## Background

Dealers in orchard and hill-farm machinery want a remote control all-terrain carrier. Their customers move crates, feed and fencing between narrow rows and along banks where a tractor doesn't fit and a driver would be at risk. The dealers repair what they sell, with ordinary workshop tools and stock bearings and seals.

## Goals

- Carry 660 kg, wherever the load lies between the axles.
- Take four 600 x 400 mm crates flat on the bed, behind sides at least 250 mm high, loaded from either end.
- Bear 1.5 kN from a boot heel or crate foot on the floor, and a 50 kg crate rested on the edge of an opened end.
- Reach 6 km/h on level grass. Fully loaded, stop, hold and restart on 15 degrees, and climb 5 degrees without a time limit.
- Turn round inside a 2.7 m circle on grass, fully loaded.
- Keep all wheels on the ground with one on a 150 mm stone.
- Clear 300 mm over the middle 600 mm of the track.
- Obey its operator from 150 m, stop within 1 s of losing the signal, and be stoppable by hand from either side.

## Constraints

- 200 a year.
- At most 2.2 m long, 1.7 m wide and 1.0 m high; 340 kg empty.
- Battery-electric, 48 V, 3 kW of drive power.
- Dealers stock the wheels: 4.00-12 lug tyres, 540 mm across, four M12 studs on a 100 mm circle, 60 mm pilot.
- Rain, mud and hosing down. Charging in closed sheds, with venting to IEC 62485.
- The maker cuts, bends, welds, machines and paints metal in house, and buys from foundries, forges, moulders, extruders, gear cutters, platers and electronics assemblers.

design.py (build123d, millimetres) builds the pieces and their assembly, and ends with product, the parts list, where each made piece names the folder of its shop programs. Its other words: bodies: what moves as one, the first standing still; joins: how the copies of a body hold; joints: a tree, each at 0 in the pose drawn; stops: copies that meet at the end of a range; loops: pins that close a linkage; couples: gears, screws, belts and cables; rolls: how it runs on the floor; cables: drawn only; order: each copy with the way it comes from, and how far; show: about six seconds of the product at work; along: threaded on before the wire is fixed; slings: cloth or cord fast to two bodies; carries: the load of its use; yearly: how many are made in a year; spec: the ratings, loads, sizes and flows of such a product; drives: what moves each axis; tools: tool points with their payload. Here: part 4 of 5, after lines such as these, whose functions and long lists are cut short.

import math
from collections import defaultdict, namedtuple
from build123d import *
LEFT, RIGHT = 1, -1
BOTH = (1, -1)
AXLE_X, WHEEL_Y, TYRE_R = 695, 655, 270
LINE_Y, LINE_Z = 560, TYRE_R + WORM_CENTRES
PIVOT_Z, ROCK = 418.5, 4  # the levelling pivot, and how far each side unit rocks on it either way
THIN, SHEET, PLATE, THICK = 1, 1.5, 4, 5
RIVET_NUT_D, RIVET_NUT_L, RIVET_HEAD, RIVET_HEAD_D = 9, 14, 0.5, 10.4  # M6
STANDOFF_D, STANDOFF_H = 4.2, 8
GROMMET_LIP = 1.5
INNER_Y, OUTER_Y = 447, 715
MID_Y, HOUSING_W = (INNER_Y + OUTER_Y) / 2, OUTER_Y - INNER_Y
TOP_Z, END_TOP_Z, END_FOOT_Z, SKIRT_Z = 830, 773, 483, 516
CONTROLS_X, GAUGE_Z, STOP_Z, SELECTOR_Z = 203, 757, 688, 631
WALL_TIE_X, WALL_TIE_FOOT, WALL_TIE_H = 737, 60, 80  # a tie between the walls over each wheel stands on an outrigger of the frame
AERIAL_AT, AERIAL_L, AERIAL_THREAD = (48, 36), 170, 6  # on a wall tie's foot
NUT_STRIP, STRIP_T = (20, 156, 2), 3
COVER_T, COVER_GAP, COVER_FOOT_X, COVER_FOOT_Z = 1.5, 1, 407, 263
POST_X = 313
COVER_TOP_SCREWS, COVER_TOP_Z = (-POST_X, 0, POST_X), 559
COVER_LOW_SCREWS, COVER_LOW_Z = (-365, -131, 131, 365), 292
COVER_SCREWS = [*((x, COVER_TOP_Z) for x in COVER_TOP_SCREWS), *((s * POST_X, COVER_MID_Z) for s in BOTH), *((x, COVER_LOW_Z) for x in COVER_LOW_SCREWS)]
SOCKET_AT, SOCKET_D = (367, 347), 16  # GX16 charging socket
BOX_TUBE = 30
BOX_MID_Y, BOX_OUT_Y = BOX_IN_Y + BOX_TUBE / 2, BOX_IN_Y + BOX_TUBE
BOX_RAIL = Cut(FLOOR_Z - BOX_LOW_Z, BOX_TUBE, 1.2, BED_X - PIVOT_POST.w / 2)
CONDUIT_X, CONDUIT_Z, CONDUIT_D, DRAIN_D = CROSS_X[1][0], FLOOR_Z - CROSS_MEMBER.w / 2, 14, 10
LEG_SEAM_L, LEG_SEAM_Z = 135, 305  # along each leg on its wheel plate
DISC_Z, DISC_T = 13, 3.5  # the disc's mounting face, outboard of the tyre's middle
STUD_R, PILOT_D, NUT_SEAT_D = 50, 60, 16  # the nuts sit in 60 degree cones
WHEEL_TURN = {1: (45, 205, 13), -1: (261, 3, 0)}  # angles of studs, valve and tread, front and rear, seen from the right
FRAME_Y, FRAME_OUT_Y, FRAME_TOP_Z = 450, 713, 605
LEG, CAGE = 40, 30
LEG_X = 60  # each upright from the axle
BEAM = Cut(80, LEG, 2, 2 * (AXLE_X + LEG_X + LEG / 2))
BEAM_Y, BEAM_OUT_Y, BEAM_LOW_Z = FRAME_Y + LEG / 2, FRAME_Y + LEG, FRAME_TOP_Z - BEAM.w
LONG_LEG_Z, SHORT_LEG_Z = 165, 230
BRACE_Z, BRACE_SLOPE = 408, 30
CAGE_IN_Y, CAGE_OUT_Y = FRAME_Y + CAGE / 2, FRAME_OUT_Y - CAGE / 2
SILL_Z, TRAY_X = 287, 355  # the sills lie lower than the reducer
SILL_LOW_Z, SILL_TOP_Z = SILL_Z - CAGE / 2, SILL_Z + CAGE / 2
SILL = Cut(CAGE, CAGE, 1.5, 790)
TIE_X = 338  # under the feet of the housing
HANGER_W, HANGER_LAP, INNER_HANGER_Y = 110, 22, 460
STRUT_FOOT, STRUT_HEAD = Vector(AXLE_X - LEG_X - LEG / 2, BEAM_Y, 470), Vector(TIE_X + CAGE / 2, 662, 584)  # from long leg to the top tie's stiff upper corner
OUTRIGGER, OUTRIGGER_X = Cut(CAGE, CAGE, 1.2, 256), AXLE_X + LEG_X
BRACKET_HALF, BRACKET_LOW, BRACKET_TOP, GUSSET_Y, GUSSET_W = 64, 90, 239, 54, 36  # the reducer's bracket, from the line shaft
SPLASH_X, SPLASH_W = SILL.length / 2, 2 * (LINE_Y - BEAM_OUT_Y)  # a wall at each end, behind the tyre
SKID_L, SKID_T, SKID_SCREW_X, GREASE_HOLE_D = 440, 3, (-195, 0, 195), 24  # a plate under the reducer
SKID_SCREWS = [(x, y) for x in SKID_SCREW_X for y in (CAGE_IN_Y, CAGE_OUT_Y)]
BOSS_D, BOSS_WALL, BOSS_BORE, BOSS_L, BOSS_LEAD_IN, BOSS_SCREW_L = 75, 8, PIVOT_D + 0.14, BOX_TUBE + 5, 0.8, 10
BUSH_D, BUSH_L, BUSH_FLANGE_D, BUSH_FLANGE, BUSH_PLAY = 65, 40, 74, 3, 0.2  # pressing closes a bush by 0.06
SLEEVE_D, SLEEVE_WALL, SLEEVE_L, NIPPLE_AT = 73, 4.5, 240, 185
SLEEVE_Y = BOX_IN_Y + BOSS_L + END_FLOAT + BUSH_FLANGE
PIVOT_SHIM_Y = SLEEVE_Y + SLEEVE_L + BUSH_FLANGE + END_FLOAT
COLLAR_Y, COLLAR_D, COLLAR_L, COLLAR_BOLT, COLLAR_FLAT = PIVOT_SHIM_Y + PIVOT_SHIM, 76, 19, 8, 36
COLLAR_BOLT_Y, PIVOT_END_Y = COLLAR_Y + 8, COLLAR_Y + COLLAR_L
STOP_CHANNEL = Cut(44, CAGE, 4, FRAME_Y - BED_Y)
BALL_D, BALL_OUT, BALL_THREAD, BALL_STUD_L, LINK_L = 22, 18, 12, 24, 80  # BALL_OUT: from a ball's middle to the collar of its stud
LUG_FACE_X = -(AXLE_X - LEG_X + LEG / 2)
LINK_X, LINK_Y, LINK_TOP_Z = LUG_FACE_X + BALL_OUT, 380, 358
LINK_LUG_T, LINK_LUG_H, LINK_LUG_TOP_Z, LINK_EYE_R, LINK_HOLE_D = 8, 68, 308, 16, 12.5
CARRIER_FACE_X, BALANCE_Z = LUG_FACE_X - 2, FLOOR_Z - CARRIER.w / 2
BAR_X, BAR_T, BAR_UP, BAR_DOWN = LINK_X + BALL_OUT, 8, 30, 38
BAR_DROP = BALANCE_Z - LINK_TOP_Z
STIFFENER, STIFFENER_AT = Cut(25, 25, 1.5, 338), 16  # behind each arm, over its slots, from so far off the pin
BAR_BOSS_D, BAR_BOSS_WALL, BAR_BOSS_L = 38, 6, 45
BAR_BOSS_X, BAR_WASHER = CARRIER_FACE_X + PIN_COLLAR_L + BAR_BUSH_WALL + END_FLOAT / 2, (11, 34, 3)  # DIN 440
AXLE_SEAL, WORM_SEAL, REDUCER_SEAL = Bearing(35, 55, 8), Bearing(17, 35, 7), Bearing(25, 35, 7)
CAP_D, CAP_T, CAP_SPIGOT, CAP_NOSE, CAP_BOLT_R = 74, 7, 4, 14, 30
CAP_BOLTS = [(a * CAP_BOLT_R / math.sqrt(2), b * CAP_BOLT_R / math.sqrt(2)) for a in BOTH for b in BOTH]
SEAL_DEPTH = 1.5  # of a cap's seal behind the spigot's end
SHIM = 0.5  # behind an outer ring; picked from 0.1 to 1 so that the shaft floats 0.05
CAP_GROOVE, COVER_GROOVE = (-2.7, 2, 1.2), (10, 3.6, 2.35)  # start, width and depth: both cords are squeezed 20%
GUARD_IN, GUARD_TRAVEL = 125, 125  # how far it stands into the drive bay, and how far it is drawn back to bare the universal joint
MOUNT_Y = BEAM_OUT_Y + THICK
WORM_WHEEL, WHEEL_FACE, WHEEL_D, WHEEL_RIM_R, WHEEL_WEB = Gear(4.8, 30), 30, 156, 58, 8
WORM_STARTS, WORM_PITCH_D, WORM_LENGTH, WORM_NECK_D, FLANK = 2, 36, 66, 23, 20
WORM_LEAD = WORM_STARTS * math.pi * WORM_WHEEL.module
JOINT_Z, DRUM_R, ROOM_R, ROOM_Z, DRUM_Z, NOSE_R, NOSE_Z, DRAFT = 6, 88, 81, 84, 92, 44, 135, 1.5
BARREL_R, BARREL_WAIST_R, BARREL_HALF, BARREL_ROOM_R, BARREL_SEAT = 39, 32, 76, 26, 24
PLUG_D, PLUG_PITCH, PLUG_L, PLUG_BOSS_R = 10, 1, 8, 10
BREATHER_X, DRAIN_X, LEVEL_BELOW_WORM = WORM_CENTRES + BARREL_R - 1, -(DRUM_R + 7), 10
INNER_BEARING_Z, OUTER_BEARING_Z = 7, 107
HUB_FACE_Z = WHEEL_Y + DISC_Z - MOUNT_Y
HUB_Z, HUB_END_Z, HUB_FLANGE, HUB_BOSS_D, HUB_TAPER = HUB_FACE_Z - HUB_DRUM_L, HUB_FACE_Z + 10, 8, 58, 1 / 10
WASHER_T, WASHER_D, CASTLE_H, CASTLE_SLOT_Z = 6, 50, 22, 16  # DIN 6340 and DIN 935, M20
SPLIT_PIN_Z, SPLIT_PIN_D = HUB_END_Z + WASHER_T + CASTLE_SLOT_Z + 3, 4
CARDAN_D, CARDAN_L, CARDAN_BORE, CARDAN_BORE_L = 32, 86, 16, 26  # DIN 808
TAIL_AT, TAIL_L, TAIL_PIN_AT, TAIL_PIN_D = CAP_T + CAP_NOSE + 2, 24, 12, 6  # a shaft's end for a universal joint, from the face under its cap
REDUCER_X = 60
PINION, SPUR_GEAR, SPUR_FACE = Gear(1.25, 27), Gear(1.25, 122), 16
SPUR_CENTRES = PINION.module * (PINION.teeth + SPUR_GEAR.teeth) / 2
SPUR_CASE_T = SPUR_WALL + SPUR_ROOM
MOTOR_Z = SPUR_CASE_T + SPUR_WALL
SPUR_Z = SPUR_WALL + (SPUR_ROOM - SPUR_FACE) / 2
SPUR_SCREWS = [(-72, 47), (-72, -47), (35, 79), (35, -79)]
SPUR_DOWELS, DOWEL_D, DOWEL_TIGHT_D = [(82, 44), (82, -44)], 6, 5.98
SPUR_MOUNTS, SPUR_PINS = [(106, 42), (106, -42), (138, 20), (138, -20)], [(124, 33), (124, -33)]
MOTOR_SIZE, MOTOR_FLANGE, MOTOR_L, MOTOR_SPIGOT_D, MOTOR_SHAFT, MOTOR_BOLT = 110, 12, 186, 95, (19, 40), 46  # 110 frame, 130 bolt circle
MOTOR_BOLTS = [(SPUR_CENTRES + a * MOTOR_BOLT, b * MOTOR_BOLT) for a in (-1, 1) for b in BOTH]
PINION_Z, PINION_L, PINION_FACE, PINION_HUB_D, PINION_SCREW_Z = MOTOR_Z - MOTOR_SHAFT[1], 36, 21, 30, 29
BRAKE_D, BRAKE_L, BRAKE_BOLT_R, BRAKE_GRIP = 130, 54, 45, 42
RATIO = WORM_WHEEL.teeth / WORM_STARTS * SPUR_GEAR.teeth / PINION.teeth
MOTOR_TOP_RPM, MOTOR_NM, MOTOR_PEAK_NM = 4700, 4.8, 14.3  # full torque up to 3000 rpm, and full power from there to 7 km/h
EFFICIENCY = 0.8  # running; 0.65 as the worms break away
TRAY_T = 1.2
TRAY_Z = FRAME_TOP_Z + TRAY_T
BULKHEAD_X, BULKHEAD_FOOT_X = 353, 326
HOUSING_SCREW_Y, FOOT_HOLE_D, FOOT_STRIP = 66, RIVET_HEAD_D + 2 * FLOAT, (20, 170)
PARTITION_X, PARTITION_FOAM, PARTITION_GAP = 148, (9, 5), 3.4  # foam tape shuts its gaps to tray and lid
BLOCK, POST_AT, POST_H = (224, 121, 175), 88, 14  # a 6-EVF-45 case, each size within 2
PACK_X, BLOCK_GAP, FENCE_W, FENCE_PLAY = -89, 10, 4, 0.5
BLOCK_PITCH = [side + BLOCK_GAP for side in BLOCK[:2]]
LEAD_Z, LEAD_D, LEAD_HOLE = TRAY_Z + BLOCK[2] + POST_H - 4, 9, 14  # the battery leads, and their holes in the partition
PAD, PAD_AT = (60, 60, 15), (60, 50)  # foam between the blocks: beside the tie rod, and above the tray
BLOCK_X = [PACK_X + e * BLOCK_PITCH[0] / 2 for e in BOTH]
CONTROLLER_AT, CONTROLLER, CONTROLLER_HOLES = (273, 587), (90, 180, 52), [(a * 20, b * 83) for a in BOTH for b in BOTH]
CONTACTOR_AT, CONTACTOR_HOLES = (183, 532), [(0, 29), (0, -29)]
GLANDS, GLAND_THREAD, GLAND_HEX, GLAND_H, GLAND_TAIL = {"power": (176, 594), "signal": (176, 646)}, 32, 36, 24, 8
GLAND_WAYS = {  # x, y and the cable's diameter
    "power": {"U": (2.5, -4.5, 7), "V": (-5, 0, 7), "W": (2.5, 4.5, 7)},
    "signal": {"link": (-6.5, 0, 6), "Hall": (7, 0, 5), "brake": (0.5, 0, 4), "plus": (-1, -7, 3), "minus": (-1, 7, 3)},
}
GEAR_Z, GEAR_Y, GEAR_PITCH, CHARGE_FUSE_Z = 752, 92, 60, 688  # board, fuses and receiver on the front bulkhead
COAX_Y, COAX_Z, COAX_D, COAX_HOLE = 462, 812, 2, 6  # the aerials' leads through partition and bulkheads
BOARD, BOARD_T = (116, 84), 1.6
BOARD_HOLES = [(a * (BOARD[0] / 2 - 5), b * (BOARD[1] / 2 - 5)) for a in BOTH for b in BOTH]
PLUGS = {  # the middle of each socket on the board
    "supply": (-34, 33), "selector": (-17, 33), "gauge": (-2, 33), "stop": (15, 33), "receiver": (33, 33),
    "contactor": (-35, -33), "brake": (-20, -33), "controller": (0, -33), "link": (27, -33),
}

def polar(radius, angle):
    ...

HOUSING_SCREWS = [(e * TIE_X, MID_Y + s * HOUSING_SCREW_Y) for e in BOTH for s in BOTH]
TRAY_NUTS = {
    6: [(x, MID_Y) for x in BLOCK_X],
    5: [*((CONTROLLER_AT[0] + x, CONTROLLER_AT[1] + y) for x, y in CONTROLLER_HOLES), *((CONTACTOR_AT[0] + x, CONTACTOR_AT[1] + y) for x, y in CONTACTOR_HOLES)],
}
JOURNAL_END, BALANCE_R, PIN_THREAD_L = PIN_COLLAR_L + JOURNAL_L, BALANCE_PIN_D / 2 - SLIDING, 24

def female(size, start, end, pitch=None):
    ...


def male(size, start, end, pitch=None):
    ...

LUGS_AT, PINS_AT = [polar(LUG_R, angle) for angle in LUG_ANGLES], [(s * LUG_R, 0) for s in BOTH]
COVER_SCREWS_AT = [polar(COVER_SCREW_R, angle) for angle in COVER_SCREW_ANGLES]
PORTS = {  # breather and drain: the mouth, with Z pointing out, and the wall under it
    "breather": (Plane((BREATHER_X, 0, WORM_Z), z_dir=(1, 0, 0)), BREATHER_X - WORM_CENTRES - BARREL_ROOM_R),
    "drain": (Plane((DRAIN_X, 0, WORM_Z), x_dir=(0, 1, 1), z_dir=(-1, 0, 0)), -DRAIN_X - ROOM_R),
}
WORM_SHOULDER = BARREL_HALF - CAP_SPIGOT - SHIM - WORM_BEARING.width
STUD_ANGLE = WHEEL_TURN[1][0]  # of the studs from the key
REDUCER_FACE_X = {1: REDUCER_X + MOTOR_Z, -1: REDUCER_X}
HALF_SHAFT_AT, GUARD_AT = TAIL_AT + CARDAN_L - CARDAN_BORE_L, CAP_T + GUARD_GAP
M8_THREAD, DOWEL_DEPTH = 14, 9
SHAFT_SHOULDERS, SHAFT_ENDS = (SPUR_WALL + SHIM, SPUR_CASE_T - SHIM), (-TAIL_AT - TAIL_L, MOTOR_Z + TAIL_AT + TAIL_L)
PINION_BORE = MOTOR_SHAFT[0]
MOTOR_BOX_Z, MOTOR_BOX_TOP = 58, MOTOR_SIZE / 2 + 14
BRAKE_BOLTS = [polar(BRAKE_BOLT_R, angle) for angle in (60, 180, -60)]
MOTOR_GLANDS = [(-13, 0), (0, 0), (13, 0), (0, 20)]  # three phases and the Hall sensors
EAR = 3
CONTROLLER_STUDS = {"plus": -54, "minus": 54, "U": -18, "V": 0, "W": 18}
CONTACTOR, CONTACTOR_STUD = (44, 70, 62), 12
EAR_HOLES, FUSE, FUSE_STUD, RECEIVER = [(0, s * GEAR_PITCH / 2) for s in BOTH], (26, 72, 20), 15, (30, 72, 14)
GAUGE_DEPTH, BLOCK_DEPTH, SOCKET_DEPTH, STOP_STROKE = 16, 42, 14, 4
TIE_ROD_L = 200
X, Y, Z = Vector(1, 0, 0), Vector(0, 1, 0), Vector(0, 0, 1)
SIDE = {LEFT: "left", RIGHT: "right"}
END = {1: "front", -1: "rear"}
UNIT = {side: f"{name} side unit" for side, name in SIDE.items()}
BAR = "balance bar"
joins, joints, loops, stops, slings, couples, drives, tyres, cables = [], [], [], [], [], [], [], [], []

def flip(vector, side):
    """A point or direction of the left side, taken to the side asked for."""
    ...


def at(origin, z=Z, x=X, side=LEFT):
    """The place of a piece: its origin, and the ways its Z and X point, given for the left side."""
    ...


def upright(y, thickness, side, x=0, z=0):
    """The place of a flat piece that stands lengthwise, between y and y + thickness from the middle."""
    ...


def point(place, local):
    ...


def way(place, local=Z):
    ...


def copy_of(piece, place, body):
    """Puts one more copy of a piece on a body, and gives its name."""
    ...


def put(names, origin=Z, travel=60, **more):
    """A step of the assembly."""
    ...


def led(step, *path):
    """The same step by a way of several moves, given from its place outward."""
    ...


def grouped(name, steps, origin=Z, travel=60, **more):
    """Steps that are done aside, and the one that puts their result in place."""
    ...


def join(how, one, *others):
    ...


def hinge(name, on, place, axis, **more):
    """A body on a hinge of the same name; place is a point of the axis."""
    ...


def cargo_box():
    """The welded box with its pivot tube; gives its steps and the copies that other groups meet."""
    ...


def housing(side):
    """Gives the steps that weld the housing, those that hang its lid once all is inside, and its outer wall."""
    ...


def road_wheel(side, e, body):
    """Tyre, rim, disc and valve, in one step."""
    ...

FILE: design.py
def side_frame(side):
    """The welded frame of a side unit, with its nuts and bushes; gives its steps."""
    body, out = UNIT[side], side * Y

    def tube(piece, origin, along=Z, across=X):
        return copy_of(piece, at(origin, along, across, side), body)

    middle_z, slope = BEAM_LOW_Z + BEAM.w / 2, polar(1, BRACE_SLOPE)
    beam = tube("Beam", (-BEAM.length / 2, BEAM_Y, middle_z), X, Z)
    inner_sill = tube("Inner sill", (-side * SILL.length / 2, CAGE_IN_Y, SILL_Z), side * X, Y)
    outer_sill = tube("Outer sill", (-side * SILL.length / 2, CAGE_OUT_Y, SILL_Z), side * X, Y)
    top_rail = tube("Top rail", (-side * TRAY_X, CAGE_OUT_Y, middle_z), side * X, Y)
    sleeve = tube("Pivot sleeve", (0, SLEEVE_Y, PIVOT_Z), Y, -Z)
    hangers = [copy_of("Inner hanger", upright(INNER_HANGER_Y, PLATE, side), body), copy_of("Outer hanger", upright(FRAME_OUT_Y - CAGE - PLATE, PLATE, side), body)]
    bracket = tube("Reducer bracket", (REDUCER_X - PLATE * (side == LEFT), LINE_Y, LINE_Z + BRACKET_LOW), side * X, Y)
    gussets = [copy_of("Bracket gusset", at((REDUCER_X - PLATE, side * LINE_Y + y, LINE_Z + BRACKET_LOW + PLATE), -Y, Z), body) for y in (GUSSET_Y + PLATE, -GUSSET_Y)]
    middle_tie = tube("Middle tie", (REDUCER_X + CAGE / 2, BEAM_OUT_Y, middle_z), Y, Z)
    lug = tube("Link lug", (LUG_FACE_X - LINK_LUG_T * (side == LEFT), LINK_Y, LINK_TOP_Z - LINK_L), side * X, Y)
    tray = copy_of("Tray", at((0, 0, FRAME_TOP_Z + TRAY_T * (side == RIGHT)), side * Z), body)
    steps, inner_posts, outer_posts, top_ties, sill_ties, stop_brackets, struts, outriggers, walls = [put(beam)], [], [], [], [], [], [], [], []
    for e in BOTH:
        legs = [tube("Long leg", (e * (AXLE_X - LEG_X), BEAM_Y, LONG_LEG_Z)), tube("Short leg", (e * (AXLE_X + LEG_X), BEAM_Y, SHORT_LEG_Z), Z, -Y)]
        brace = tube("Brace", (e * (AXLE_X - LEG_X - LEG / 2), BEAM_Y, BRACE_Z), (-e * slope[0], 0, slope[1]), (e * slope[1], 0, slope[0]))
        plate = copy_of("Wheel plate", upright(BEAM_OUT_Y, THICK, side, e * AXLE_X, TYRE_R), body)
        cap = tube("Beam cap", (e * BEAM.length / 2, BEAM_Y, middle_z), e * X, Z)
        inner_posts.append(tube("Inner post", (e * POST_X, BEAM_Y, SILL_TOP_Z)))
        outer_posts.append(tube("Outer post", (e * POST_X, CAGE_OUT_Y, SILL_TOP_Z), Z, Y))
        top_tie = tube("Top tie", (e * TIE_X, BEAM_OUT_Y, middle_z), Y, Z)
        sill_tie = tube("Sill tie", (e * (SILL.length - CAGE) / 2, FRAME_Y + CAGE, SILL_Z), Y)
        stop_brackets.append(tube("Stop bracket", (e * POST_X, FRAME_Y, SILL_TOP_Z), -Y, -side * X))
        foot, head = (Vector(e * x, y, z) for x, y, z in (STRUT_FOOT, STRUT_HEAD))
        struts.append(tube("Side strut", foot, head - foot, (head - foot).cross(e * X).cross(head - foot)))
        outriggers.append(tube("Outrigger", (e * OUTRIGGER_X, FRAME_Y, FRAME_TOP_Z + CAGE / 2), Y, Z))
        walls.append(tube("Splash wall", (0, LINE_Y, 0), Z, e * X))
        join("weld", walls[-1], sill_tie, top_tie)  # stitch welds
        join("weld", beam, cap, *legs, brace, inner_posts[-1], top_tie, outriggers[-1])
        join("weld", legs[0], brace, plate, *[lug] * (e < 0))
        join("weld", struts[-1], legs[0], top_tie)
        join("weld", legs[1], plate)
        join("weld", inner_sill, inner_posts[-1], sill_tie, stop_brackets[-1])
        join("weld", outer_sill, outer_posts[-1], sill_tie)
        join("weld", top_rail, outer_posts[-1], top_tie)
        beads = [copy_of("Leg weld", at((e * AXLE_X + s * (LEG_X + LEG / 2), side * BEAM_OUT_Y, LEG_SEAM_Z), -s * side * Z, s * X), body) for s in BOTH]
        join("weld", plate, *beads)
        steps += [put(cap, e * X), put(legs, -Z), put(brace, out), put(plate, out), put(beads, -out, 20)]
        top_ties.append(top_tie)
        sill_ties.append(sill_tie)
    join("weld", hangers[0], beam, inner_sill, sleeve)
    join("weld", hangers[1], top_rail, outer_sill, sleeve)
    join("weld", middle_tie, beam, top_rail, bracket)
    join("weld", bracket, *gussets)
    fence = tube("Battery fence", (PACK_X, MID_Y, TRAY_Z))
    join("weld", tray, beam, top_rail, *top_ties, middle_tie, fence)  # stitch welds
    clinch_nuts = [tube(f"Clinch nut M{size}", (x, y, FRAME_TOP_Z), -Z) for size, centres in TRAY_NUTS.items() for x, y in centres]
    steps += [put(inner_posts, -Z), put(inner_sill, -Z), put(hangers[0], -out), put([*top_ties, middle_tie, *sill_ties], out), put(struts, out, 100),
              put([top_rail, outer_sill], out), put(outer_posts, out), put(walls, out, 260), put(hangers[1], -out, 30), put(sleeve, out, 300),
              *grouped(f"{SIDE[side]} bracket", [put(bracket), put(gussets, -X)], Z, 200), put(stop_brackets, -out), put(outriggers), put(lug, -X),
              *grouped(f"{SIDE[side]} tray", [put(tray), put(clinch_nuts, -Z, 20)]), put(fence)]
    cover_nuts = [tube("Rivet nut", (x, FRAME_OUT_Y, z), Y) for x, z in COVER_SCREWS]
    for name, (x, z) in zip(cover_nuts, COVER_SCREWS):
        join("crimp", name, {COVER_TOP_Z: top_rail, COVER_LOW_Z: outer_sill}.get(z, outer_posts[x < 0]))
    housing_nuts = [tube("Rivet nut", (x, y, TRAY_Z)) for x, y in HOUSING_SCREWS]
    for name, (x, _) in zip(housing_nuts, HOUSING_SCREWS):
        join("crimp", name, top_ties[x < 0])
    skid_nuts = [tube("Rivet nut", (x, y, SILL_LOW_Z), -Z) for x, y in SKID_SCREWS]
    for name, (_, y) in zip(skid_nuts, SKID_SCREWS):
        join("crimp", name, inner_sill if y == CAGE_IN_Y else outer_sill)
    tape = tube("Partition seal", (PARTITION_X + THIN, MID_Y, TRAY_Z))
    join("glue", tape, tray)
    bushes = [tube("Pivot bush", (0, SLEEVE_Y, PIVOT_Z), Y), tube("Pivot bush", (0, SLEEVE_Y + SLEEVE_L, PIVOT_Z), -Y)]
    nipple = tube("Grease nipple", (0, SLEEVE_Y + NIPPLE_AT, PIVOT_Z - SLEEVE_D / 2), -Z)
    glands = [tube(f"{name.title()} gland", (x, y, TRAY_Z)) for name, (x, y) in GLANDS.items()]
    gland_nuts = [tube("Gland nut", (x, y, FRAME_TOP_Z), -Z) for x, y in GLANDS.values()]
    join("press", tray, *clinch_nuts)
    join("press", sleeve, *bushes)
    for e in BOTH:
        plugs = [tube("Sill plug", (e * SILL.length / 2, y, SILL_Z), e * X, Y) for y in (CAGE_IN_Y, CAGE_OUT_Y)]
        join("press", plugs[0], inner_sill)
        join("press", plugs[1], outer_sill)
        steps.append(put([*plugs, tube("Guard grommet", (e * SPLASH_X, LINE_Y, LINE_Z), e * X, Z)], e * X, 20))
    return [*steps, put(cover_nuts, out, 30), put(housing_nuts, Z, 30), put(skid_nuts, -Z, 30), put(bushes[0], -out), put(bushes[1], out), put(nipple, -Z, 20),
            put(glands, Z, 20), put(gland_nuts, -Z, 20), put(tape, Z, 20)]


# Every screw in a tapped hole or rivet nut, and each tie rod, goes in with medium threadlocker; the film is not drawn
def screws(piece, place, centres, z, body, flipped=False):
    """A pattern of screws that bear at z on a placed piece, and the step that drives them; flipped ones point toward +Z."""
    names = [copy_of(piece, place * Pos(x, y, z) * Rot(180 * flipped, 0, 0), body) for x, y in centres]
    return put(names, way(place, -Z if flipped else Z), 60)


def bearing(name, place, shaft, housing_part, turning, fixed):
    """Both rings of a bearing: the inner one is tight on its shaft."""
    rings = [copy_of(f"{name} inner ring", place, turning), copy_of(f"{name} outer ring", place, fixed)]
    join("press", rings[0], shaft)
    join("press", rings[1], housing_part)
    return rings


def in_groove(piece, place, groove, body):
    """The step that stretches an O-ring into its groove."""
    return put(copy_of(piece, place * Pos(0, 0, groove[0] + groove[1] / 2), body), way(place, math.copysign(1, groove[0]) * Z), 20)


def capped(place, seal_piece, body):
    """A bearing cap with its O-ring, shim and four screws: with a lip seal if a shaft passes, and else with the oil level plug."""
    cap, out = copy_of("Seal cap" if seal_piece else "Blind cap", place, body), way(place)
    steps = [put(cap), in_groove("Cap O-ring", place, CAP_GROOVE, body)]
    if seal_piece:
        seal = copy_of(seal_piece, place * Pos(0, 0, SEAL_DEPTH - CAP_SPIGOT), body)
        join("press", seal, cap)
        steps.append(put(seal, -out, 20))
    else:
        steps.append(put(copy_of("Oil plug", place * Pos(-LEVEL_BELOW_WORM, 0, CAP_T), body), out, 20))
    spacer = copy_of("Cap shim", place * Pos(0, 0, -CAP_SPIGOT - SHIM), body)
    return [put(spacer, out), *grouped(cap.lower(), steps, out), screws("Cap screw", place, CAP_BOLTS, CAP_T, body)]


def jointed(place, shaft, body):
    """The steps that pin a universal joint on a shaft's tail, and the joint."""
    cardan = copy_of("Universal joint", place * Pos(0, 0, TAIL_AT), body)
    pin = copy_of("Spring pin", place * Pos(-CARDAN_D / 2, 0, TAIL_AT + TAIL_PIN_AT) * Rot(0, 90, 0), body)
    join("press", pin, cardan, shaft)
    return [put(cardan, way(place), 40), put(pin, -Z, 40)], cardan


def pinned(place, centres, plate, part, body):
    """The step that drives two spring pins through a plate of this thickness into the gearbox on it."""
    pins = [copy_of("Locating pin", place * Pos(x, y, -plate), body) for x, y in centres]
    join("press", part, *pins)
    return put(pins, way(place, -Z), 20)


def wheel_gearbox(side, e, line):
    """A worm gearbox with its axle, hub and guard. Gives the steps that mount it, those that fit its wheel, its wheel's body, and its worm and worm wheel."""
    body, wheel, out = UNIT[side], f"{SIDE[side]} {END[e]} wheel", side * Y
    origin, (key_x, key_z) = (e * AXLE_X, MOUNT_Y, TYRE_R), polar(1, 90 + WHEEL_TURN[e][0] - STUD_ANGLE)
    fixed, turning = at(origin, Y, Z, side), at(origin, Y, (key_x, 0, key_z), side)
    along = at((e * AXLE_X, LINE_Y, LINE_Z), -e * X, Z, side)
    hinge(wheel, body, flip((e * AXLE_X, WHEEL_Y, TYRE_R), side), Y)
    case, cover = copy_of("Gearbox case", fixed, body), copy_of("Gearbox cover", fixed, body)
    axle, wheel_key, worm_wheel, hub_key, hub = (copy_of(piece, turning, wheel) for piece in ("Axle", "Wheel key", "Worm wheel", "Hub key", "Hub"))
    spacer = copy_of("Axle shim", fixed * Pos(0, 0, INNER_BEARING_Z - SHIM), body)
    inner = bearing("Inner bearing", fixed * Pos(0, 0, INNER_BEARING_Z), axle, cover, wheel, body)
    outer = bearing("Outer bearing", fixed * Pos(0, 0, OUTER_BEARING_Z), axle, case, wheel, body)
    seal = copy_of("Axle seal", fixed * Pos(0, 0, NOSE_Z - AXLE_SEAL.width), body)
    breather, drain = (copy_of(piece, fixed * PORTS[port][0].location, body) for piece, port in (("Breather", "breather"), ("Oil plug", "drain")))
    join("press", seal, case)
    join("press", worm_wheel, axle)
    steps = [
        put(case), put(outer, -out, 140),
        *grouped(f"{wheel} axle", [put(axle), put(wheel_key, way(turning, X), 20), put(worm_wheel, -out, 80), put(inner, -out)], -out, 220),
        *grouped(f"{wheel} cover", [put(cover), put(spacer, out, 30), in_groove("Cover O-ring", fixed, COVER_GROOVE, body)], -out),
        screws("Sunk screw", fixed, COVER_SCREWS_AT, 0, body, True), put(seal, out, 90), put(breather, Z, 20), put(drain, -Z, 20),
    ]
    worm = copy_of("Worm", along, line)
    steps.append(put(worm, -e * X, 200, lead=WORM_LEAD, at=along.position))
    for end, seal_piece in ((along, "Worm seal"), (along * Rot(180, 0, 0), None)):
        steps.append(put(bearing("Worm bearing", end * Pos(0, 0, WORM_SHOULDER), worm, case, line, body), way(end), 70))
        steps += capped(end * Pos(0, 0, BARREL_HALF), seal_piece, body)
    mouth = along * Pos(0, 0, BARREL_HALF)
    steps += [put(copy_of("Guard ring", mouth * Pos(0, 0, CAP_T), body), -e * X, 20), *jointed(mouth, worm, line)[0]]
    studs_at = [polar(STUD_R, STUD_ANGLE + 90 * k) for k in range(4)]
    studs = [copy_of("Wheel stud", turning * Pos(x, y, HUB_FACE_Z), wheel) for x, y in studs_at]
    thrust = copy_of("Axle washer", turning * Pos(0, 0, HUB_END_Z), wheel)
    castle = copy_of("Castle nut", turning * Pos(0, 0, HUB_END_Z + WASHER_T), wheel)
    split_pin = copy_of("Split pin", turning * Pos(0, 0, SPLIT_PIN_Z), wheel)
    join("press", hub, *studs)
    steps += [put(hub_key, way(turning, X), 20), {"group": f"{wheel} hub", "steps": [put(hub), put(studs, -out)]},
              put(f"@{wheel} hub", out, 90), put(thrust, out), put(castle, out), put(split_pin, way(turning, X), 42)]
    guard = copy_of("Shaft guard", mouth * Pos(0, 0, GUARD_AT), body)
    clip = copy_of("Guard clip", at((e * (SPLASH_X + GROMMET_LIP), side * LINE_Y, LINE_Z), e * X, -Z), body)
    join("clamp", clip, guard)
    mount = [put(guard, e * X, 800), *grouped(f"{wheel} gearbox", steps, e * X, 260, aside={guard: -e * GUARD_TRAVEL * X}),
             pinned(fixed, PINS_AT, THICK, cover, body), screws("Gearbox screw", fixed, LUGS_AT, -THICK, body, True), {"put": [clip], "in_place": "opened"}]
    shoe = [road_wheel(side, e, wheel), screws("Wheel nut", turning, studs_at, HUB_FACE_Z + DISC_T, wheel)]
    return mount, shoe, wheel, worm, worm_wheel


def drive_line(side):
    """Motor, brake and reducer, both half shafts in their guards, and both wheel gearboxes. Gives their steps and those of the wheels."""
    body, line, rotor_body = UNIT[side], f"{SIDE[side]} line shaft", f"{SIDE[side]} motor"
    place = at((REDUCER_X, LINE_Y, LINE_Z), X, Z, side)
    flange = place * Pos(SPUR_CENTRES, 0, MOTOR_Z)
    tail = flange * Pos(0, 0, MOTOR_L)
    hinge(line, body, place.position, X)
    hinge(rotor_body, body, flange.position, X)
    case, cover = copy_of("Reducer case", place, body), copy_of("Reducer cover", place * Pos(0, 0, SPUR_CASE_T), body)
    shaft, gear_key, gear = copy_of("Reducer shaft", place, line), copy_of("Gear key", place, line), copy_of("Reducer gear", place * Pos(0, 0, SPUR_Z), line)
    rings = [bearing("Reducer bearing", place * Pos(0, 0, z), shaft, seat, line, body) for z, seat in ((CAP_SPIGOT + SHIM, case), (SHAFT_SHOULDERS[1], cover))]
    dowels = [copy_of("Dowel", place * Pos(x, y, SPUR_CASE_T - DOWEL_DEPTH + 1), body) for x, y in SPUR_DOWELS]
    stator, rotor, key = copy_of("Motor stator", flange, body), copy_of("Motor rotor", flange, rotor_body), copy_of("Motor key", flange, rotor_body)
    pinion = copy_of("Pinion", place * Pos(SPUR_CENTRES, 0, PINION_Z), rotor_body)
    grub = copy_of("Pinion screw", place * Pos(SPUR_CENTRES, PINION_BORE / 2 + 6, PINION_Z + PINION_SCREW_Z) * Rot(-90, 0, 0), rotor_body)
    brake = [copy_of("Brake body", tail * Rot(0, 0, -side * 120), body), copy_of("Brake disc", tail, rotor_body)]
    join("press", case, *dowels)
    join("press", gear, shaft)
    motor = [put([stator, rotor]), put(key, Z, 20), put(pinion, -X), put(grub, way(place, Y), 20)]
    faces, ends, cardans = {-1: place * Rot(180, 0, 0), 1: place * Pos(0, 0, MOTOR_Z)}, [], {}
    for e, face in faces.items():
        closing = capped(face, "Reducer seal", body)
        pinning, cardans[e] = jointed(face, shaft, line)
        ends += closing + pinning
    reducer = [
        put(case), put(dowels, X, 20),
        {"group": f"{SIDE[side]} gear", "steps": [put(shaft), put(gear_key, Z, 20), put(gear, -X, 100), put(rings[0], -X, 80), put(rings[1], X, 80)]},
        put(f"@{SIDE[side]} gear", X, 100), put(cover, X, 80), screws("Reducer screw", place, SPUR_SCREWS, MOTOR_Z, body),
        *ends,
        {"group": rotor_body, "steps": motor}, put(f"@{rotor_body}", X),
        screws("Short motor screw", place, MOTOR_BOLTS[:2], MOTOR_Z + MOTOR_FLANGE, body), screws("Long motor screw", place, MOTOR_BOLTS[2:], MOTOR_Z + MOTOR_FLANGE, body),
        put(brake, X), screws("Brake screw", tail, BRAKE_BOLTS, BRAKE_GRIP, body),
    ]
    steps = [{"group": f"{SIDE[side]} reducer", "steps": reducer}, {"put": [f"@{SIDE[side]} reducer"], "path": [15 * side * Y, -300 * Z]},
             *(led(step, -160 * X, 250 * side * Y) for step in (pinned(place, SPUR_PINS, PLATE, case, body), screws("Mount screw", place, SPUR_MOUNTS, -PLATE, body, True)))]
    wheels, meshes = [], {}
    for e in BOTH:
        bar = copy_of(f"{END[e].title()} shaft", faces[e] * Pos(0, 0, HALF_SHAFT_AT), line)
        pin = copy_of("Spring pin", at((REDUCER_FACE_X[e] + e * (TAIL_AT + CARDAN_L - TAIL_PIN_AT), LINE_Y - CARDAN_D / 2, LINE_Z), Y, side=side), line)
        join("press", pin, cardans[e], bar)
        mount, shoe, *meshes[e] = wheel_gearbox(side, e, line)
        steps += [put(bar, e * X, 800), put(pin, side * Y, 40), *mount]
        wheels += shoe
    (front, front_worm, front_wheel), (rear, rear_worm, rear_wheel), worm_ratio = meshes[1], meshes[-1], WORM_WHEEL.teeth / WORM_STARTS
    couples.extend([
        {"follows": line, "drive": front, "ratio": -worm_ratio, "between": [front_worm, front_wheel]},
        {"follows": rear, "drive": line, "ratio": -1 / worm_ratio, "between": [rear_wheel, rear_worm]},
        {"follows": rotor_body, "drive": line, "ratio": -SPUR_GEAR.teeth / PINION.teeth, "between": [pinion, gear]},
    ])
    # The torque is that of the whole side, which both wheels share. From rest, with the full load, it spins on the spot on grass and soil (friction to 0.6, 580 N m
    # of 630); on dry concrete (0.8) it does so with 470 kg, and with more it turns in arcs. The controller gives up a stall after 3 s. It restarts on 20 degrees
    # and climbs 6 degrees of grass without end; on a steeper, long hill the controller slows down as the winding warms, and at last sets the brakes.
    # The loaded spin puts 370 N m on the heavier wheel's worm set, which is rated 490; the whole side's peak on one wheel stays under the set's own.
    # The brake holds 1085 N m a side, where the full load on 20 degrees asks 455.
    drives.append({"joint": front, "by": [stator, rotor], "rated": round(MOTOR_NM * RATIO * EFFICIENCY), "peak": round(MOTOR_PEAK_NM * RATIO * EFFICIENCY),
                   "speed": round(6 * MOTOR_TOP_RPM / RATIO), "brake": True})
    return steps, wheels


def board_place(side):
    return at((BULKHEAD_X - STANDOFF_H, side * MID_Y, GEAR_Z), -X, -Y)


def aerial_socket(e):
    """An aerial hangs in each right wheel arch, behind the tyre's rubber and clear of the motor and the housing's steel."""
    return Vector(e * (WALL_TIE_X + AERIAL_AT[0]), MID_Y - AERIAL_AT[1], FRAME_TOP_Z + CAGE)

def electrics(side, wall):
    """Gives the steps that fit out the housing, those on the tray, and those of drive cover and skid plate."""
    body, out, level, board = UNIT[side], side * Y, at((0, 0, TRAY_Z)), board_place(side)

    def part(piece, origin, z=Z, x=X):
        return copy_of(piece, at(origin, z, x, side), body)

    def on_tray(piece, centres, z):
        return screws(piece, level, [(x, side * y) for x, y in centres], z, body)

    strips = []
    for e in BOTH:
        foot = Vector(e * OUTRIGGER_X, MID_Y, FRAME_TOP_Z + CAGE + THIN)
        carrier, nuts = part("Nut strip", foot), [part("Clinch nut M6", foot + (0, s * HOUSING_SCREW_Y, NUT_STRIP[2])) for s in BOTH]
        join("press", carrier, *nuts)
        strips += [{"group": carrier.lower(), "steps": [put(carrier), put(nuts, Z, 20)]}, {"put": [f"@{carrier.lower()}"], "path": [15 * Z, 75 * e * X, -220 * Z, 300 * out]}]
    inside = [*({"put": [part("Foot strip", (e * TIE_X, MID_Y, TRAY_Z + THIN))], "path": [10 * Z, -30 * e * X, 240 * Z]} for e in BOTH),
              on_tray("Housing screw", HOUSING_SCREWS, THIN + STRIP_T), *strips,
              {"put": [part("Outrigger screw", (e * OUTRIGGER_X, MID_Y + s * HOUSING_SCREW_Y, FRAME_TOP_Z + CAGE - OUTRIGGER.wall), -Z) for e in BOTH for s in BOTH],
               "path": [-100 * Z, 280 * out]},
              put(copy_of("Interface board", board, body), -X, 30), screws("Board screw", board, BOARD_HOLES, BOARD_T, body)]
    gear = [("Main fuse", -GEAR_Y, GEAR_Z, Y), ("Charge fuse", 0, CHARGE_FUSE_Z, Z), ("Receiver", GEAR_Y, GEAR_Z, Y)]
    for piece, y, z, across in gear[:2 + (side == RIGHT)]:
        place = at((BULKHEAD_X - THIN, MID_Y + y, z), -X, across, side)
        inside += [put(copy_of(piece, place, body), -X, 30), screws("Gear screw", place, EAR_HOLES, EAR, body)]
    inside += [put([part("Controller", (*CONTROLLER_AT, TRAY_Z)), part("Contactor", (*CONTACTOR_AT, TRAY_Z))], Z, 240), on_tray("Controller screw", TRAY_NUTS[5], EAR)]
    gauge = part("Gauge", (CONTROLS_X, OUTER_Y, GAUGE_Z), Y, Z)
    join("snap", gauge, wall)
    grommets = [part("Lead grommet", (PARTITION_X, MID_Y + s * BLOCK_PITCH[1] / 2, LEAD_Z), -X, Z) for s in BOTH]
    grommets.append(part("Coax grommet" if side == RIGHT else "Blind grommet", (PARTITION_X, MID_Y + side * (MID_Y - COAX_Y), COAX_Z), -X, Z))
    fitted = [put(gauge, out, 30), put(grommets, -X, 20)]
    for e in BOTH * (side == RIGHT):
        socket = aerial_socket(e)
        fitted += [put(part("Aerial", socket), -Z, 20), put(part("Aerial nut", socket + THIN * Z), Z, 20), put(part("Coax grommet", (e * BULKHEAD_X, MID_Y, COAX_Z), e * X, Z), e * X, 20)]
    for name, z, pieces in (("stop", STOP_Z, ("Stop collar", "Stop head")), ("selector", SELECTOR_Z, ("Selector ring", "Selector knob"))):
        place, moving = at((CONTROLS_X, OUTER_Y, z), Y, (side, 0, 1), side), f"{SIDE[side]} {name}"
        pair = [copy_of(pieces[0], place, body), copy_of(pieces[1], place, moving)]
        motion = {"type": "slide", "range": [-STOP_STROKE, 0]} if name == "stop" else {"range": [0, 90]}
        hinge(moving, body, place.position, out, holds_by=pair, **motion)
        fitted += [put(pair, out, 30), put(part("Contact block", (CONTROLS_X, OUTER_Y - THIN, z), Y, Z), -out, 30)]
    inside.append(on_tray("Tie rod", TRAY_NUTS[6], TIE_ROD_L - 8))
    for e, x in zip(BOTH, BLOCK_X):
        for s in BOTH:
            foot = Vector(x, MID_Y + s * BLOCK_PITCH[1] / 2, TRAY_Z)
            block, middle = part("Battery", foot), foot + PAD_AT[1] * Z
            faces = [(middle - e * BLOCK[0] / 2 * X, -e * X)] * (e == s) + [(middle + k * PAD_AT[0] * X - BLOCK[1] / 2 * Y, -Y) for k in BOTH if s > 0]
            pads = {part("Battery pad", place, facing, Z): flip(facing, side) for place, facing in faces}
            join("glue", block, *pads)
            inside += grouped(block, [put(block), *(put(pad, facing, 20) for pad, facing in pads.items())], Z, 240) if pads else [put(block, Z, 240)]
    bars = [part("Battery bar", (x, MID_Y, TRAY_Z + BLOCK[2])) for x in BLOCK_X]
    inside += [put(bars), on_tray("Lock nut M6", TRAY_NUTS[6], BLOCK[2] + STRIP_T)]
    back_y = FRAME_OUT_Y + RIVET_HEAD
    cover, face_y = copy_of("Drive cover", upright(back_y, COVER_T, side), body), back_y + COVER_T
    socket = [put(cover), put(part("Charge socket", (SOCKET_AT[0], face_y, SOCKET_AT[1]), Y), out),
              put(part("Socket nut", (SOCKET_AT[0], back_y, SOCKET_AT[1]), -Y), -out)]
    covered = [{"group": f"{SIDE[side]} cover", "steps": socket}, put(f"@{SIDE[side]} cover", out), put([part("Cover screw", (x, face_y, z), Y) for x, z in COVER_SCREWS], out)]
    skid_z = SILL_LOW_Z - RIVET_HEAD - SKID_T
    covered += [put(copy_of("Skid plate", at((0, 0, skid_z), Z, side * X), body), -Z, 40), put([part("Skid screw", (x, y, skid_z), -Z) for x, y in SKID_SCREWS], -Z, 30)]
    return fitted, inside, covered


def drop_link(side):
    """The steps that stand a ball-jointed link on a side unit's lug."""
    name, low, high = f"{SIDE[side]} link", Vector(LINK_X, side * LINK_Y, LINK_TOP_Z - LINK_L), Vector(LINK_X, side * LINK_Y, LINK_TOP_Z)
    parts = [copy_of("Link body", at(low), name), copy_of("Ball stud", at(low, -X, Z), UNIT[side]), copy_of("Ball stud", at(high, X, Z), BAR)]
    joints.append({"name": name, "type": "ball", "on": UNIT[side], "moves": name, "at": low, "axis": Z})
    loops.append({"between": [name, BAR], "type": "ball", "at": high, "axis": Z})
    return [led(put(parts), 40 * X, -300 * Z), put(copy_of("Lock nut M12", at(low - (BALL_OUT + LINK_LUG_T) * X, -X, Z), UNIT[side]), -X, 30)]


def balance_bar():
    """The steps that push the bar onto its pin and onto the upper studs of both links."""
    axis, end = at((0, 0, BALANCE_Z), X, Y), CARRIER_FACE_X + JOURNAL_END
    bar, boss = copy_of("Balance bar", axis * Pos(0, 0, BAR_X), BAR), copy_of("Balance boss", axis * Pos(0, 0, BAR_BOSS_X), BAR)
    bushes = [copy_of("Balance bush", axis * Pos(0, 0, BAR_BOSS_X), BAR), copy_of("Balance bush", axis * Pos(0, 0, BAR_BOSS_X + BAR_BOSS_L) * Rot(180, 0, 0), BAR)]
    stiffened = []
    for side in BOTH:
        arm = Vector(0, LINK_Y, -BAR_DROP).normalized()
        root = at((BAR_X - STIFFENER.h / 2, 0, BALANCE_Z), arm, arm.cross(X), side) * Pos(0, 0, STIFFENER_AT)
        stiffener, cap = copy_of("Bar stiffener", root, BAR), copy_of("Stiffener cap", root * Pos(0, 0, STIFFENER.length), BAR)
        join("weld", stiffener, bar, boss, cap)
        join("weld", cap, bar)
        stiffened += [put(stiffener, -X), put(cap, -X)]
    join("weld", bar, boss)
    join("press", boss, *bushes)
    hinge(BAR, "chassis", (BAR_X, 0, BALANCE_Z), X)
    return [{"group": BAR, "steps": [put(bar), put(boss, X), *stiffened, put(bushes[0], -X, 30), put(bushes[1], X, 30)]}, {"put": [f"@{BAR}"], "path": [60 * X, -200 * Z]},
            put(copy_of("Balance washer", axis * Pos(0, 0, end), "chassis"), X, 20), put(copy_of("Balance screw", axis * Pos(0, 0, end + BAR_WASHER[2]), "chassis"), X, 30),
            put([copy_of("Lock nut M12", at((BAR_X + BAR_T, LINK_Y, LINK_TOP_Z), X, Z, side), BAR) for side in BOTH], X, 30)]


def side_unit(side, box_rails):
    """Builds a side unit, slides it onto the pivot tube and closes it."""
    body, name, out = UNIT[side], SIDE[side], side * Y
    frame = side_frame(side)
    line, wheels = drive_line(side)
    shell, closing, wall = housing(side)
    fitted, inside, covered = electrics(side, wall)
    steps = [*frame, *line, {"group": f"{name} housing", "steps": [*shell, *fitted]}, put(f"@{name} housing", Z, 360), *inside, *closing]
    seats, under = [at((e * POST_X, BOX_MID_Y, SILL_TOP_Z), side=side) for e in BOTH], -STOP_CHANNEL.wall
    collar = at((0, COLLAR_Y, PIVOT_Z), Y, side=side)
    across = collar * Pos(0, 0, COLLAR_BOLT_Y - COLLAR_Y) * Rot(0, 90, 0)
    hung = [put(copy_of("Pivot shim", at((0, PIVOT_SHIM_Y, PIVOT_Z), Y, side=side), "chassis"), out), put(copy_of("Pivot collar", collar, "chassis"), out),
            put(copy_of("Collar bolt", across * Pos(0, 0, COLLAR_FLAT), "chassis"), X, 100),
            put(copy_of("Lock nut M8", across * Pos(0, 0, -COLLAR_FLAT) * Rot(180, 0, 0), "chassis"), -X, 30)]
    buffers = [copy_of("Buffer", seat, body) for seat in seats]
    steps += [put(buffers), put([copy_of("Lock nut M8", seat * Pos(0, 0, under) * Rot(180, 0, 0), body) for seat in seats], -Z)]
    hinge(body, "chassis", (0, side * BOX_MID_Y, PIVOT_Z), Y, range=[-ROCK, ROCK], holds_by="load")
    stops.extend({"joint": body, "at": -e * ROCK, "between": [buffer, box_rails[side, e]]} for e, buffer in zip(BOTH, buffers))
    grommet_name = copy_of("Rail grommet", at((CONDUIT_X, BOX_OUT_Y - BOX_RAIL.wall, CONDUIT_Z), Y, side=side), "chassis")
    return [put(grommet_name, out, 40), {"group": f"{name} unit", "steps": steps}, put(f"@{name} unit", out, 330), *hung, *drop_link(side), *covered, *wheels]


order, box_rails, floor = cargo_box()
order += side_unit(RIGHT, box_rails) + side_unit(LEFT, box_rails) + balance_bar()
joints.sort(key=lambda joint: joint["name"] not in UNIT.values())


# ---------------------------------------------------------------- cables
# Each side unit has the same circuit.
# Traction rail: four lithium blocks of 12.8 V 45 Ah in series, 51 V, 37 A steady and 90 A at most: 100 A fuse, contactor and controller on 16 mm2 cable.
# Control rail: 48 V, 2 A, from the fuse's load stud through the board's own fuse and the selector; it feeds the gauge and the controller's key line, which precharges it.
# Coil rail: the control rail behind both stop buttons and both boards' ready relays in series, the far ones by the link cable: brake 0.6 A and contactor 0.2 A, each switched by the board.
#   When the rail opens, both coils discharge into a 28 V suppressor, so the brakes close within 0.1 s.
#   A relay is in only while its side is switched on, its pack is not flat and its controller reports no fault, so one side never drives without the other.
# Logic rail: 5 V, 0.5 A, from the board's converter: microcontroller, ready relay and, on the right side, the receiver with its two aerials.
# Motor: controller, three 10 mm2 phase leads, 110 A at peak torque, which the controller gives up to 2300 rpm. Hall sensors and winding thermistor: controller, seven cores.
# Board to controller, eight cores: key line, speed, direction and braking current out; fault and tacho back. The controller holds the speed in all four quadrants,
#   so the motor is the service brake, downhill and on the inside of a turn; the board sets the holding brake once the tacho has stopped, or if the speed runs away.
# Charging: 4 A up to 56 V, or 3.5 V a cell, from the socket on the drive cover, through a 5 A fuse of its own to the main fuse's load stud, and to minus; a slack loop lets the cover be set down.
# Each power lead ends in a crimped lug under a rubber boot; lugs and boots are not drawn

def harness(side):
    body, board = UNIT[side], board_place(side)
    (power_x, power_y), (signal_x, signal_y) = GLANDS.values()
    stud_z = TRAY_Z + CONTROLLER[2] + POST_H
    motor_x, motor_z = REDUCER_X + MOTOR_Z + MOTOR_BOX_Z, LINE_Z + SPUR_CENTRES
    fuse_x, fuse_y, contactor_z = BULKHEAD_X - THIN - FUSE[2] - 10, MID_Y - GEAR_Y, TRAY_Z + CONTACTOR[2]
    near, far = (BLOCK_X[0] + s * POST_AT for s in (-1, 1))
    rows = [MID_Y + s * BLOCK_PITCH[1] / 2 for s in (-1, 1)]

    def stations(*route):
        return [[body, flip(where, side), flip(heading, side).normalized()] for where, heading in route]

    def lead(d, colour, *route):
        cables.append({"d": d, "finish": f"{colour} rubber", "through": stations(*route)})

    def from_plug(name):
        x, y, z = flip(point(board, (*PLUGS[name], BOARD_T)), side)
        return [((x, y, z), -X), ((x - 25, y, z), -X)]

    def down(name, core):
        (x, y), (dx, dy, _) = GLANDS[name], GLAND_WAYS[name][core]
        return [((x + dx, y + side * dy, z), -Z) for z in (TRAY_Z + GLAND_H + 6, TRAY_Z - GLAND_TAIL - 6)]

    def backward(route):
        return [(where, -Vector(heading)) for where, heading in reversed(route)]

    def stud(name, beside=False):
        x, y = CONTROLLER_AT[0], CONTROLLER_AT[1] + CONTROLLER_STUDS[name]
        return (x - 6.5, y, stud_z - 5) if beside else (x, y, stud_z)

    for y in rows:
        lead(LEAD_D, "black", ((near - 8, y, LEAD_Z), -X), ((2 * PACK_X - near + 8, y, LEAD_Z), -X))
    lead(LEAD_D, "black", ((2 * PACK_X - far, rows[0] + 8, LEAD_Z), Y), ((2 * PACK_X - far, rows[1] - 8, LEAD_Z), Y))
    battery_stud = (CONTACTOR_AT[0], CONTACTOR_AT[1] - CONTACTOR_STUD, contactor_z + POST_H)
    lead(LEAD_D, "red", ((far + 8, rows[0], LEAD_Z), X), ((PARTITION_X + 12, rows[0], LEAD_Z), X), ((fuse_x, fuse_y, GEAR_Z + FUSE_STUD), X))
    lead(LEAD_D, "red", ((fuse_x, fuse_y, GEAR_Z - FUSE_STUD), -X), ((230, fuse_y + 12, GEAR_Z - FUSE_STUD), (-4, 1, 0)), (battery_stud, -Z))
    lead(LEAD_D, "red", ((CONTACTOR_AT[0] + 6.5, CONTACTOR_AT[1] + CONTACTOR_STUD, contactor_z + 8), X), (stud("plus", True), X))
    lead(LEAD_D, "black", ((far + 8, rows[1], LEAD_Z), X), ((200, rows[1], LEAD_Z), X), ((*stud("minus")[:2], 720), -Z), (stud("minus"), -Z))
    for k, (phase, colour) in enumerate((("U", "yellow"), ("V", "green"), ("W", "blue"))):
        lead(7, colour, (stud(phase, True), -X), ((power_x + 45, power_y + (k - 1) * 12, stud_z - 5), -X), *down("power", phase),
             ((motor_x, LINE_Y + MOTOR_GLANDS[k][0], motor_z + MOTOR_BOX_TOP), -Z))
    sockets = [(CONTROLLER_AT[0] - 28, CONTROLLER_AT[1] + s * 36, stud_z - 6) for s in (-1, 1)]
    lead(5, "grey", (sockets[1], Z), ((213, signal_y - 12, 698), -X), ((signal_x + 7, signal_y, 665), -Z), *down("signal", "Hall"),
         ((motor_x + MOTOR_GLANDS[3][1], LINE_Y + 13, motor_z + MOTOR_BOX_TOP), -Z))
    lead(5, "grey", *from_plug("controller"), ((275, 562, 716), (-4, -1, 0)), (sockets[0], -Z))
    lead(4, "black", *from_plug("contactor"), ((235, 548, 712), -X), ((CONTACTOR_AT[0] + 16, CONTACTOR_AT[1], contactor_z), -Z))
    lead(3, "red", *from_plug("supply"), ((285, 525, 765), (0, -2, -1)), ((fuse_x + 5, fuse_y + 6, GEAR_Z - FUSE_STUD), (1, -1, 0)))
    lead(3, "black", *from_plug("supply"), ((296, 620, 745), (0, 1, -2)), ((stud("minus")[0] + 6.5, stud("minus")[1], stud_z - 3), (-1, 0, -2)))
    back_y = OUTER_Y - THIN - BLOCK_DEPTH
    lead(4, "black", *from_plug("gauge"), ((235, 610, 770), (-2, 1, 0)), ((CONTROLS_X, 670, GAUGE_Z), Y), ((CONTROLS_X, OUTER_Y - GAUGE_DEPTH, GAUGE_Z), Y))
    lead(5, "red", *from_plug("stop"), ((230, 600, 760), (-1, 0, -1)), ((CONTROLS_X, 635, 700), (0, 2, -1)), ((CONTROLS_X, back_y, STOP_Z), Y))
    lead(4, "black", *from_plug("selector"), ((240, 612, 745), (-1, 1, -1)), ((CONTROLS_X + 4, 648, 660), -Z), ((CONTROLS_X + 4, back_y, SELECTOR_Z), Y))
    brake_x = REDUCER_X + MOTOR_Z + MOTOR_L + 30
    lead(4, "black", *from_plug("brake"), ((225, 625, 722), (-3, 1, 0)), ((signal_x, signal_y, 672), -Z), *down("signal", "brake"),
         ((250, 652, 485), (2, 0, -1)), ((brake_x - 28, 652, motor_z + 4), X), ((brake_x, LINE_Y + BRAKE_D / 2, motor_z), -Y))
    charge_studs = [(fuse_x, MID_Y + s * FUSE_STUD, CHARGE_FUSE_Z) for s in (-1, 1)]
    lead(3, "red", ((fuse_x + 5, fuse_y, GEAR_Z - FUSE_STUD - 6), -Z), ((fuse_x - 8, fuse_y + 30, CHARGE_FUSE_Z + 4), Y), ((fuse_x + 5, charge_studs[0][1] - 6, CHARGE_FUSE_Z), Y))
    for k, (colour, core, *end) in enumerate((("red", "plus", ((215, 622, 690), (4, -1, 0)), (charge_studs[1], X)),
                                              ("black", "minus", ((205, 656, 674), X), (stud("minus", True), X)))):
        y = 664 + 5 * k
        lead(3, colour, ((SOCKET_AT[0] + 6 * k - 3, FRAME_OUT_Y + RIVET_HEAD + COVER_T - SOCKET_DEPTH, SOCKET_AT[1]), -Y), ((335, y, 335), -X), ((140, y, 335), -X), ((140, y, 395), X),
             ((230, y, 395), X), ((215, y, 460), (-1, 0, 1)), *backward(down("signal", core)), *end)
    if side == RIGHT:
        receiver = (BULKHEAD_X - THIN - RECEIVER[2], MID_Y + GEAR_Y)
        lead(4, "grey", *from_plug("receiver"), ((296, 645, 775), Y), ((*receiver, GEAR_Z + 12), X))
        under_flange = [*(((PARTITION_X + x, COAX_Y, COAX_Z), -X) for x in (12, -8)),
                        *(((x, INNER_Y + 4, TOP_Z - 6), -X) for x in (100, -280))]  # clear of the batteries' way out
        for e, way_round in ((1, [((300, 610, COAX_Z), -Y)]), (-1, [((290, 640, COAX_Z), -Y), *under_flange])):
            socket = aerial_socket(e)
            lead(COAX_D, "black", ((receiver[0], receiver[1] - 6 * e, GEAR_Z - 12), -X), ((305, receiver[1] - 6 * e, GEAR_Z + 20), Z), *way_round,
                 *(((e * (BULKHEAD_X + x), MID_Y, COAX_Z), e * X) for x in (-12, 12)), ((e * WALL_TIE_X, socket.Y, socket.Z + WALL_TIE_H + 20), e * X), (socket + 10 * Z, -Z))
    return stations(*from_plug("link"), ((215, 615, 730), (-3, 1, 0)), ((signal_x - 6.5, signal_y, 680), -Z), *down("signal", "link"),
                    ((135, 570, 550), (-1, -3, 0)), ((CONDUIT_X + 20, 485, 500), (0, -1, -2)), ((CONDUIT_X + 5, 474, CONDUIT_Z + 30), -Z))


def link_cable():
    """Stop loop (crossed), ground and radio channels from board to board, through a cross member; it hangs slack where the side units rock."""
    left, right = harness(LEFT), harness(RIGHT)
    conduit = [["chassis", (CONDUIT_X, y, CONDUIT_Z), -Y] for y in (BOX_OUT_Y + 4, 0, -BOX_OUT_Y - 4)]
    cables.append({"d": 6, "finish": "grey rubber", "through": [*left, *conduit, *([body, where, -heading] for body, where, heading in reversed(right))]})


link_cable()


# ---------------------------------------------------------------- the pieces and the whole

DC01, S235, S355, C45, CRMO = "steel DC01", "mild steel S235", "structural steel S355", "steel C45", "alloy steel 42CrMo4"
ALUMINIUM, LIGHT_SHEET, BRONZE, SHAFTING = "aluminium 6061-T6", "aluminium 5052-H32", "phosphor bronze", "hardened shaft steel"
ORANGE, BLACK, SILVER, ZINC = "#ee5f12 paint", "#25272b paint", "#b4c0cc paint", "zinc steel"
WHEEL = "steel disc wheel 2.50 x 12, 4 holes on 100, with 4.00-12 lug tyre and valve"
MOTOR = "brushless motor 48 V 1500 W, 3000 rpm rated, 4700 rpm top, 110 frame, IP65, with Hall sensors and winding thermistor"
BRAKE = "spring-applied electromagnetic holding brake 48 V 30 W, 16 N m, sealed to IP65, with hand release"
STOP, SELECTOR = "22 mm emergency stop button, twist to release", "22 mm selector switch, two positions"
LID_HINGE, GATE_HINGE = "steel butt hinge 75 x 38", "weld-on barrel hinge 12 x 70"
LATCH, CLAMP = "weld-on toggle latch 90 x 32", "weld-on latch-type toggle clamp, 3 kN"
WORM_SET = "of a matched worm set, 90 centres, 15:1, 490 N m at 500 rpm, 980 N m peak"
LINK, FILLER = "stabiliser link with two M12 ball studs, 80 centres", "MIG filler wire ISO 14341 G3Si1"
BARREL_THREAD = [male(22, (0, 0, 0), (0, 0, -16), 1)]
PLUG_THREAD = [male(PLUG_D, (0, 0, 0), (0, 0, -PLUG_L), PLUG_PITCH)]
GLAND_THREADS = [male(GLAND_THREAD, (0, 0, 0), (0, 0, -GLAND_TAIL), 1.5)]
PAYLOAD_KG = 660


def made(name, material, finish, **more):
    return {"folder": name.lower().replace(" ", "_"), "material": material, "finish": finish, **more}


pieces = {
    "Left wall": made("Left wall", DC01, ORANGE),
    "Right wall": made("Right wall", DC01, ORANGE),
    "Inner wall": made("Inner wall", DC01, ORANGE),
    "End cap": made("End cap", DC01, ORANGE),
    "Front bulkhead": made("Front bulkhead", DC01, ORANGE),
    "Rear bulkhead": made("Rear bulkhead", DC01, ORANGE),
    "Partition": made("Partition", DC01, ORANGE),
    "Wall tie": made("Wall tie", DC01, ORANGE),
    "Lid": made("Lid", DC01, ORANGE),
    "Stay lug": made("Stay lug", DC01, ORANGE),
    "Drive cover": made("Drive cover", LIGHT_SHEET, BLACK),
    "Skid plate": made("Skid plate", LIGHT_SHEET, BLACK),
    "Splash wall": made("Splash wall", DC01, BLACK),
    "Floor": made("Floor", S235, BLACK),
    "Side sheet": made("Side sheet", DC01, BLACK),
    "Gate skin": made("Gate skin", DC01, BLACK),
    "Tray": made("Tray", DC01, BLACK),
    "Box rail": made("Box rail", S235, BLACK),
    "Box top rail": made("Box top rail", S235, BLACK),
    "Box post": made("Box post", S235, BLACK),
    "Corner post": made("Corner post", S235, BLACK),
    "Pivot post": made("Pivot post", S235, BLACK),
    "End member": made("End member", S235, BLACK),
    "Cross member": made("Cross member", S235, BLACK),
    "Pivot boss": made("Pivot boss", S355, BLACK, threads=[female(8, (BOSS_D / 2, 0, BOX_TUBE / 2), (BOSS_BORE / 2, 0, BOX_TUBE / 2))]),
    "Balance carrier": made("Balance carrier", S355, BLACK),
    "Balance pin": made("Balance pin", S355, BLACK),
    "Balance bar": made("Balance bar", S355, BLACK),
    "Balance boss": made("Balance boss", S355, BLACK),
    "Link lug": made("Link lug", S355, BLACK),
    "Gate rail": made("Gate rail", S235, BLACK),
    "Gate stile": made("Gate stile", S235, BLACK),
    "Gate upright": made("Gate upright", S235, BLACK),
    "Gate lug": made("Gate lug", S235, BLACK),
    "Pivot tube": made("Pivot tube", SHAFTING, ZINC),
    "Beam": made("Beam", S355, BLACK),
    "Long leg": made("Long leg", S355, BLACK),
    "Short leg": made("Short leg", S355, BLACK),
    "Brace": made("Brace", S355, BLACK),
    "Top rail": made("Top rail", S355, BLACK),
    "Top tie": made("Top tie", S355, BLACK),
    "Middle tie": made("Middle tie", S355, BLACK),
    "Side strut": made("Side strut", S355, BLACK),
    "Outrigger": made("Outrigger", S355, BLACK),
    "Wheel plate": made("Wheel plate", S355, BLACK),
    "Inner hanger": made("Inner hanger", S355, BLACK),
    "Outer hanger": made("Outer hanger", S355, BLACK),
    "Pivot sleeve": made("Pivot sleeve", S355, BLACK, threads=[female(6, (SLEEVE_D / 2, 0, NIPPLE_AT), (BUSH_D / 2, 0, NIPPLE_AT))]),
    "Outer sill": made("Outer sill", S355, BLACK),
    "Inner sill": made("Inner sill", S355, BLACK),
    "Sill tie": made("Sill tie", S355, BLACK),
    "Outer post": made("Outer post", S355, BLACK),
    "Inner post": made("Inner post", S355, BLACK),
    "Stop bracket": made("Stop bracket", S235, BLACK),
    "Reducer bracket": made("Reducer bracket", S235, BLACK),
    "Bracket gusset": made("Bracket gusset", S235, BLACK),
    "Battery fence": made("Battery fence", S235, BLACK),
    "Shaft guard": made("Shaft guard", ALUMINIUM, BLACK),
    "Pivot collar": made("Pivot collar", S235, ZINC),
    "Battery bar": made("Battery bar", S235, ZINC),
    "Foot strip": made("Foot strip", S235, ZINC),
    "Nut strip": made("Nut strip", DC01, ZINC),
    "Pivot bush": made("Pivot bush", BRONZE, "bronze"),
    "Gearbox case": made("Gearbox case", "aluminium A356", BLACK, threads=[female(PLUG_D, mouth.origin, mouth.offset(-wall).origin, PLUG_PITCH) for mouth, wall in PORTS.values()]),
    "Gearbox cover": made("Gearbox cover", ALUMINIUM, BLACK),
    "Blind cap": made("Blind cap", ALUMINIUM, BLACK, threads=[female(PLUG_D, (-LEVEL_BELOW_WORM, 0, CAP_T), (-LEVEL_BELOW_WORM, 0, SEAL_DEPTH - CAP_SPIGOT), PLUG_PITCH)]),
    "Seal cap": made("Seal cap", ALUMINIUM, BLACK),
    "Reducer case": made("Reducer case", ALUMINIUM, BLACK),
    "Reducer cover": made("Reducer cover", ALUMINIUM, BLACK),
    "Axle": made("Axle", CRMO, "blackened steel"),
    "Pinion": made("Pinion", CRMO, "blackened steel"),
    "Reducer gear": made("Reducer gear", CRMO, "blackened steel"),
    "Reducer shaft": made("Reducer shaft", CRMO, "blackened steel"),
    "Front shaft": made("Front shaft", C45, ZINC),
    "Rear shaft": made("Rear shaft", C45, ZINC),
    "Hub": made("Hub", "ductile iron", BLACK),
    "Beam cap": made("Beam cap", S355, BLACK),
    "Bar stiffener": made("Bar stiffener", S355, BLACK),
    "Stiffener cap": made("Stiffener cap", S355, BLACK),
    "Interface board": made("Interface board", "FR4", "green plastic"),
    "Tyre": {"bought": WHEEL, "finish": "black rubber", "material": "rubber NR", "grams": 4300},
    "Rim": {"bought": WHEEL, "finish": SILVER, "material": DC01, "grams": 2200},
    "Wheel disc": {"bought": WHEEL, "finish": SILVER, "material": DC01, "grams": 1500},
    "Valve": {"bought": WHEEL, "finish": "black rubber", "material": "rubber EPDM", "grams": 10},
    "Worm": {"bought": f"case-hardened and ground worm shaft {WORM_SET}", "finish": "steel", "material": "case-hardening steel 16MnCr5"},
    "Worm wheel": {"bought": f"throated CuSn12Ni worm wheel on an iron hub {WORM_SET}", "finish": "bronze", "material": BRONZE, "grams": 2700},
    "Universal joint": {"bought": "needle-bearing universal joint DIN 808, 32 x 86, bores 16 and hexagon 14", "finish": "blackened steel", "material": "case-hardening steel 16MnCr5"},
    "Link body": {"bought": LINK, "finish": BLACK, "material": C45},
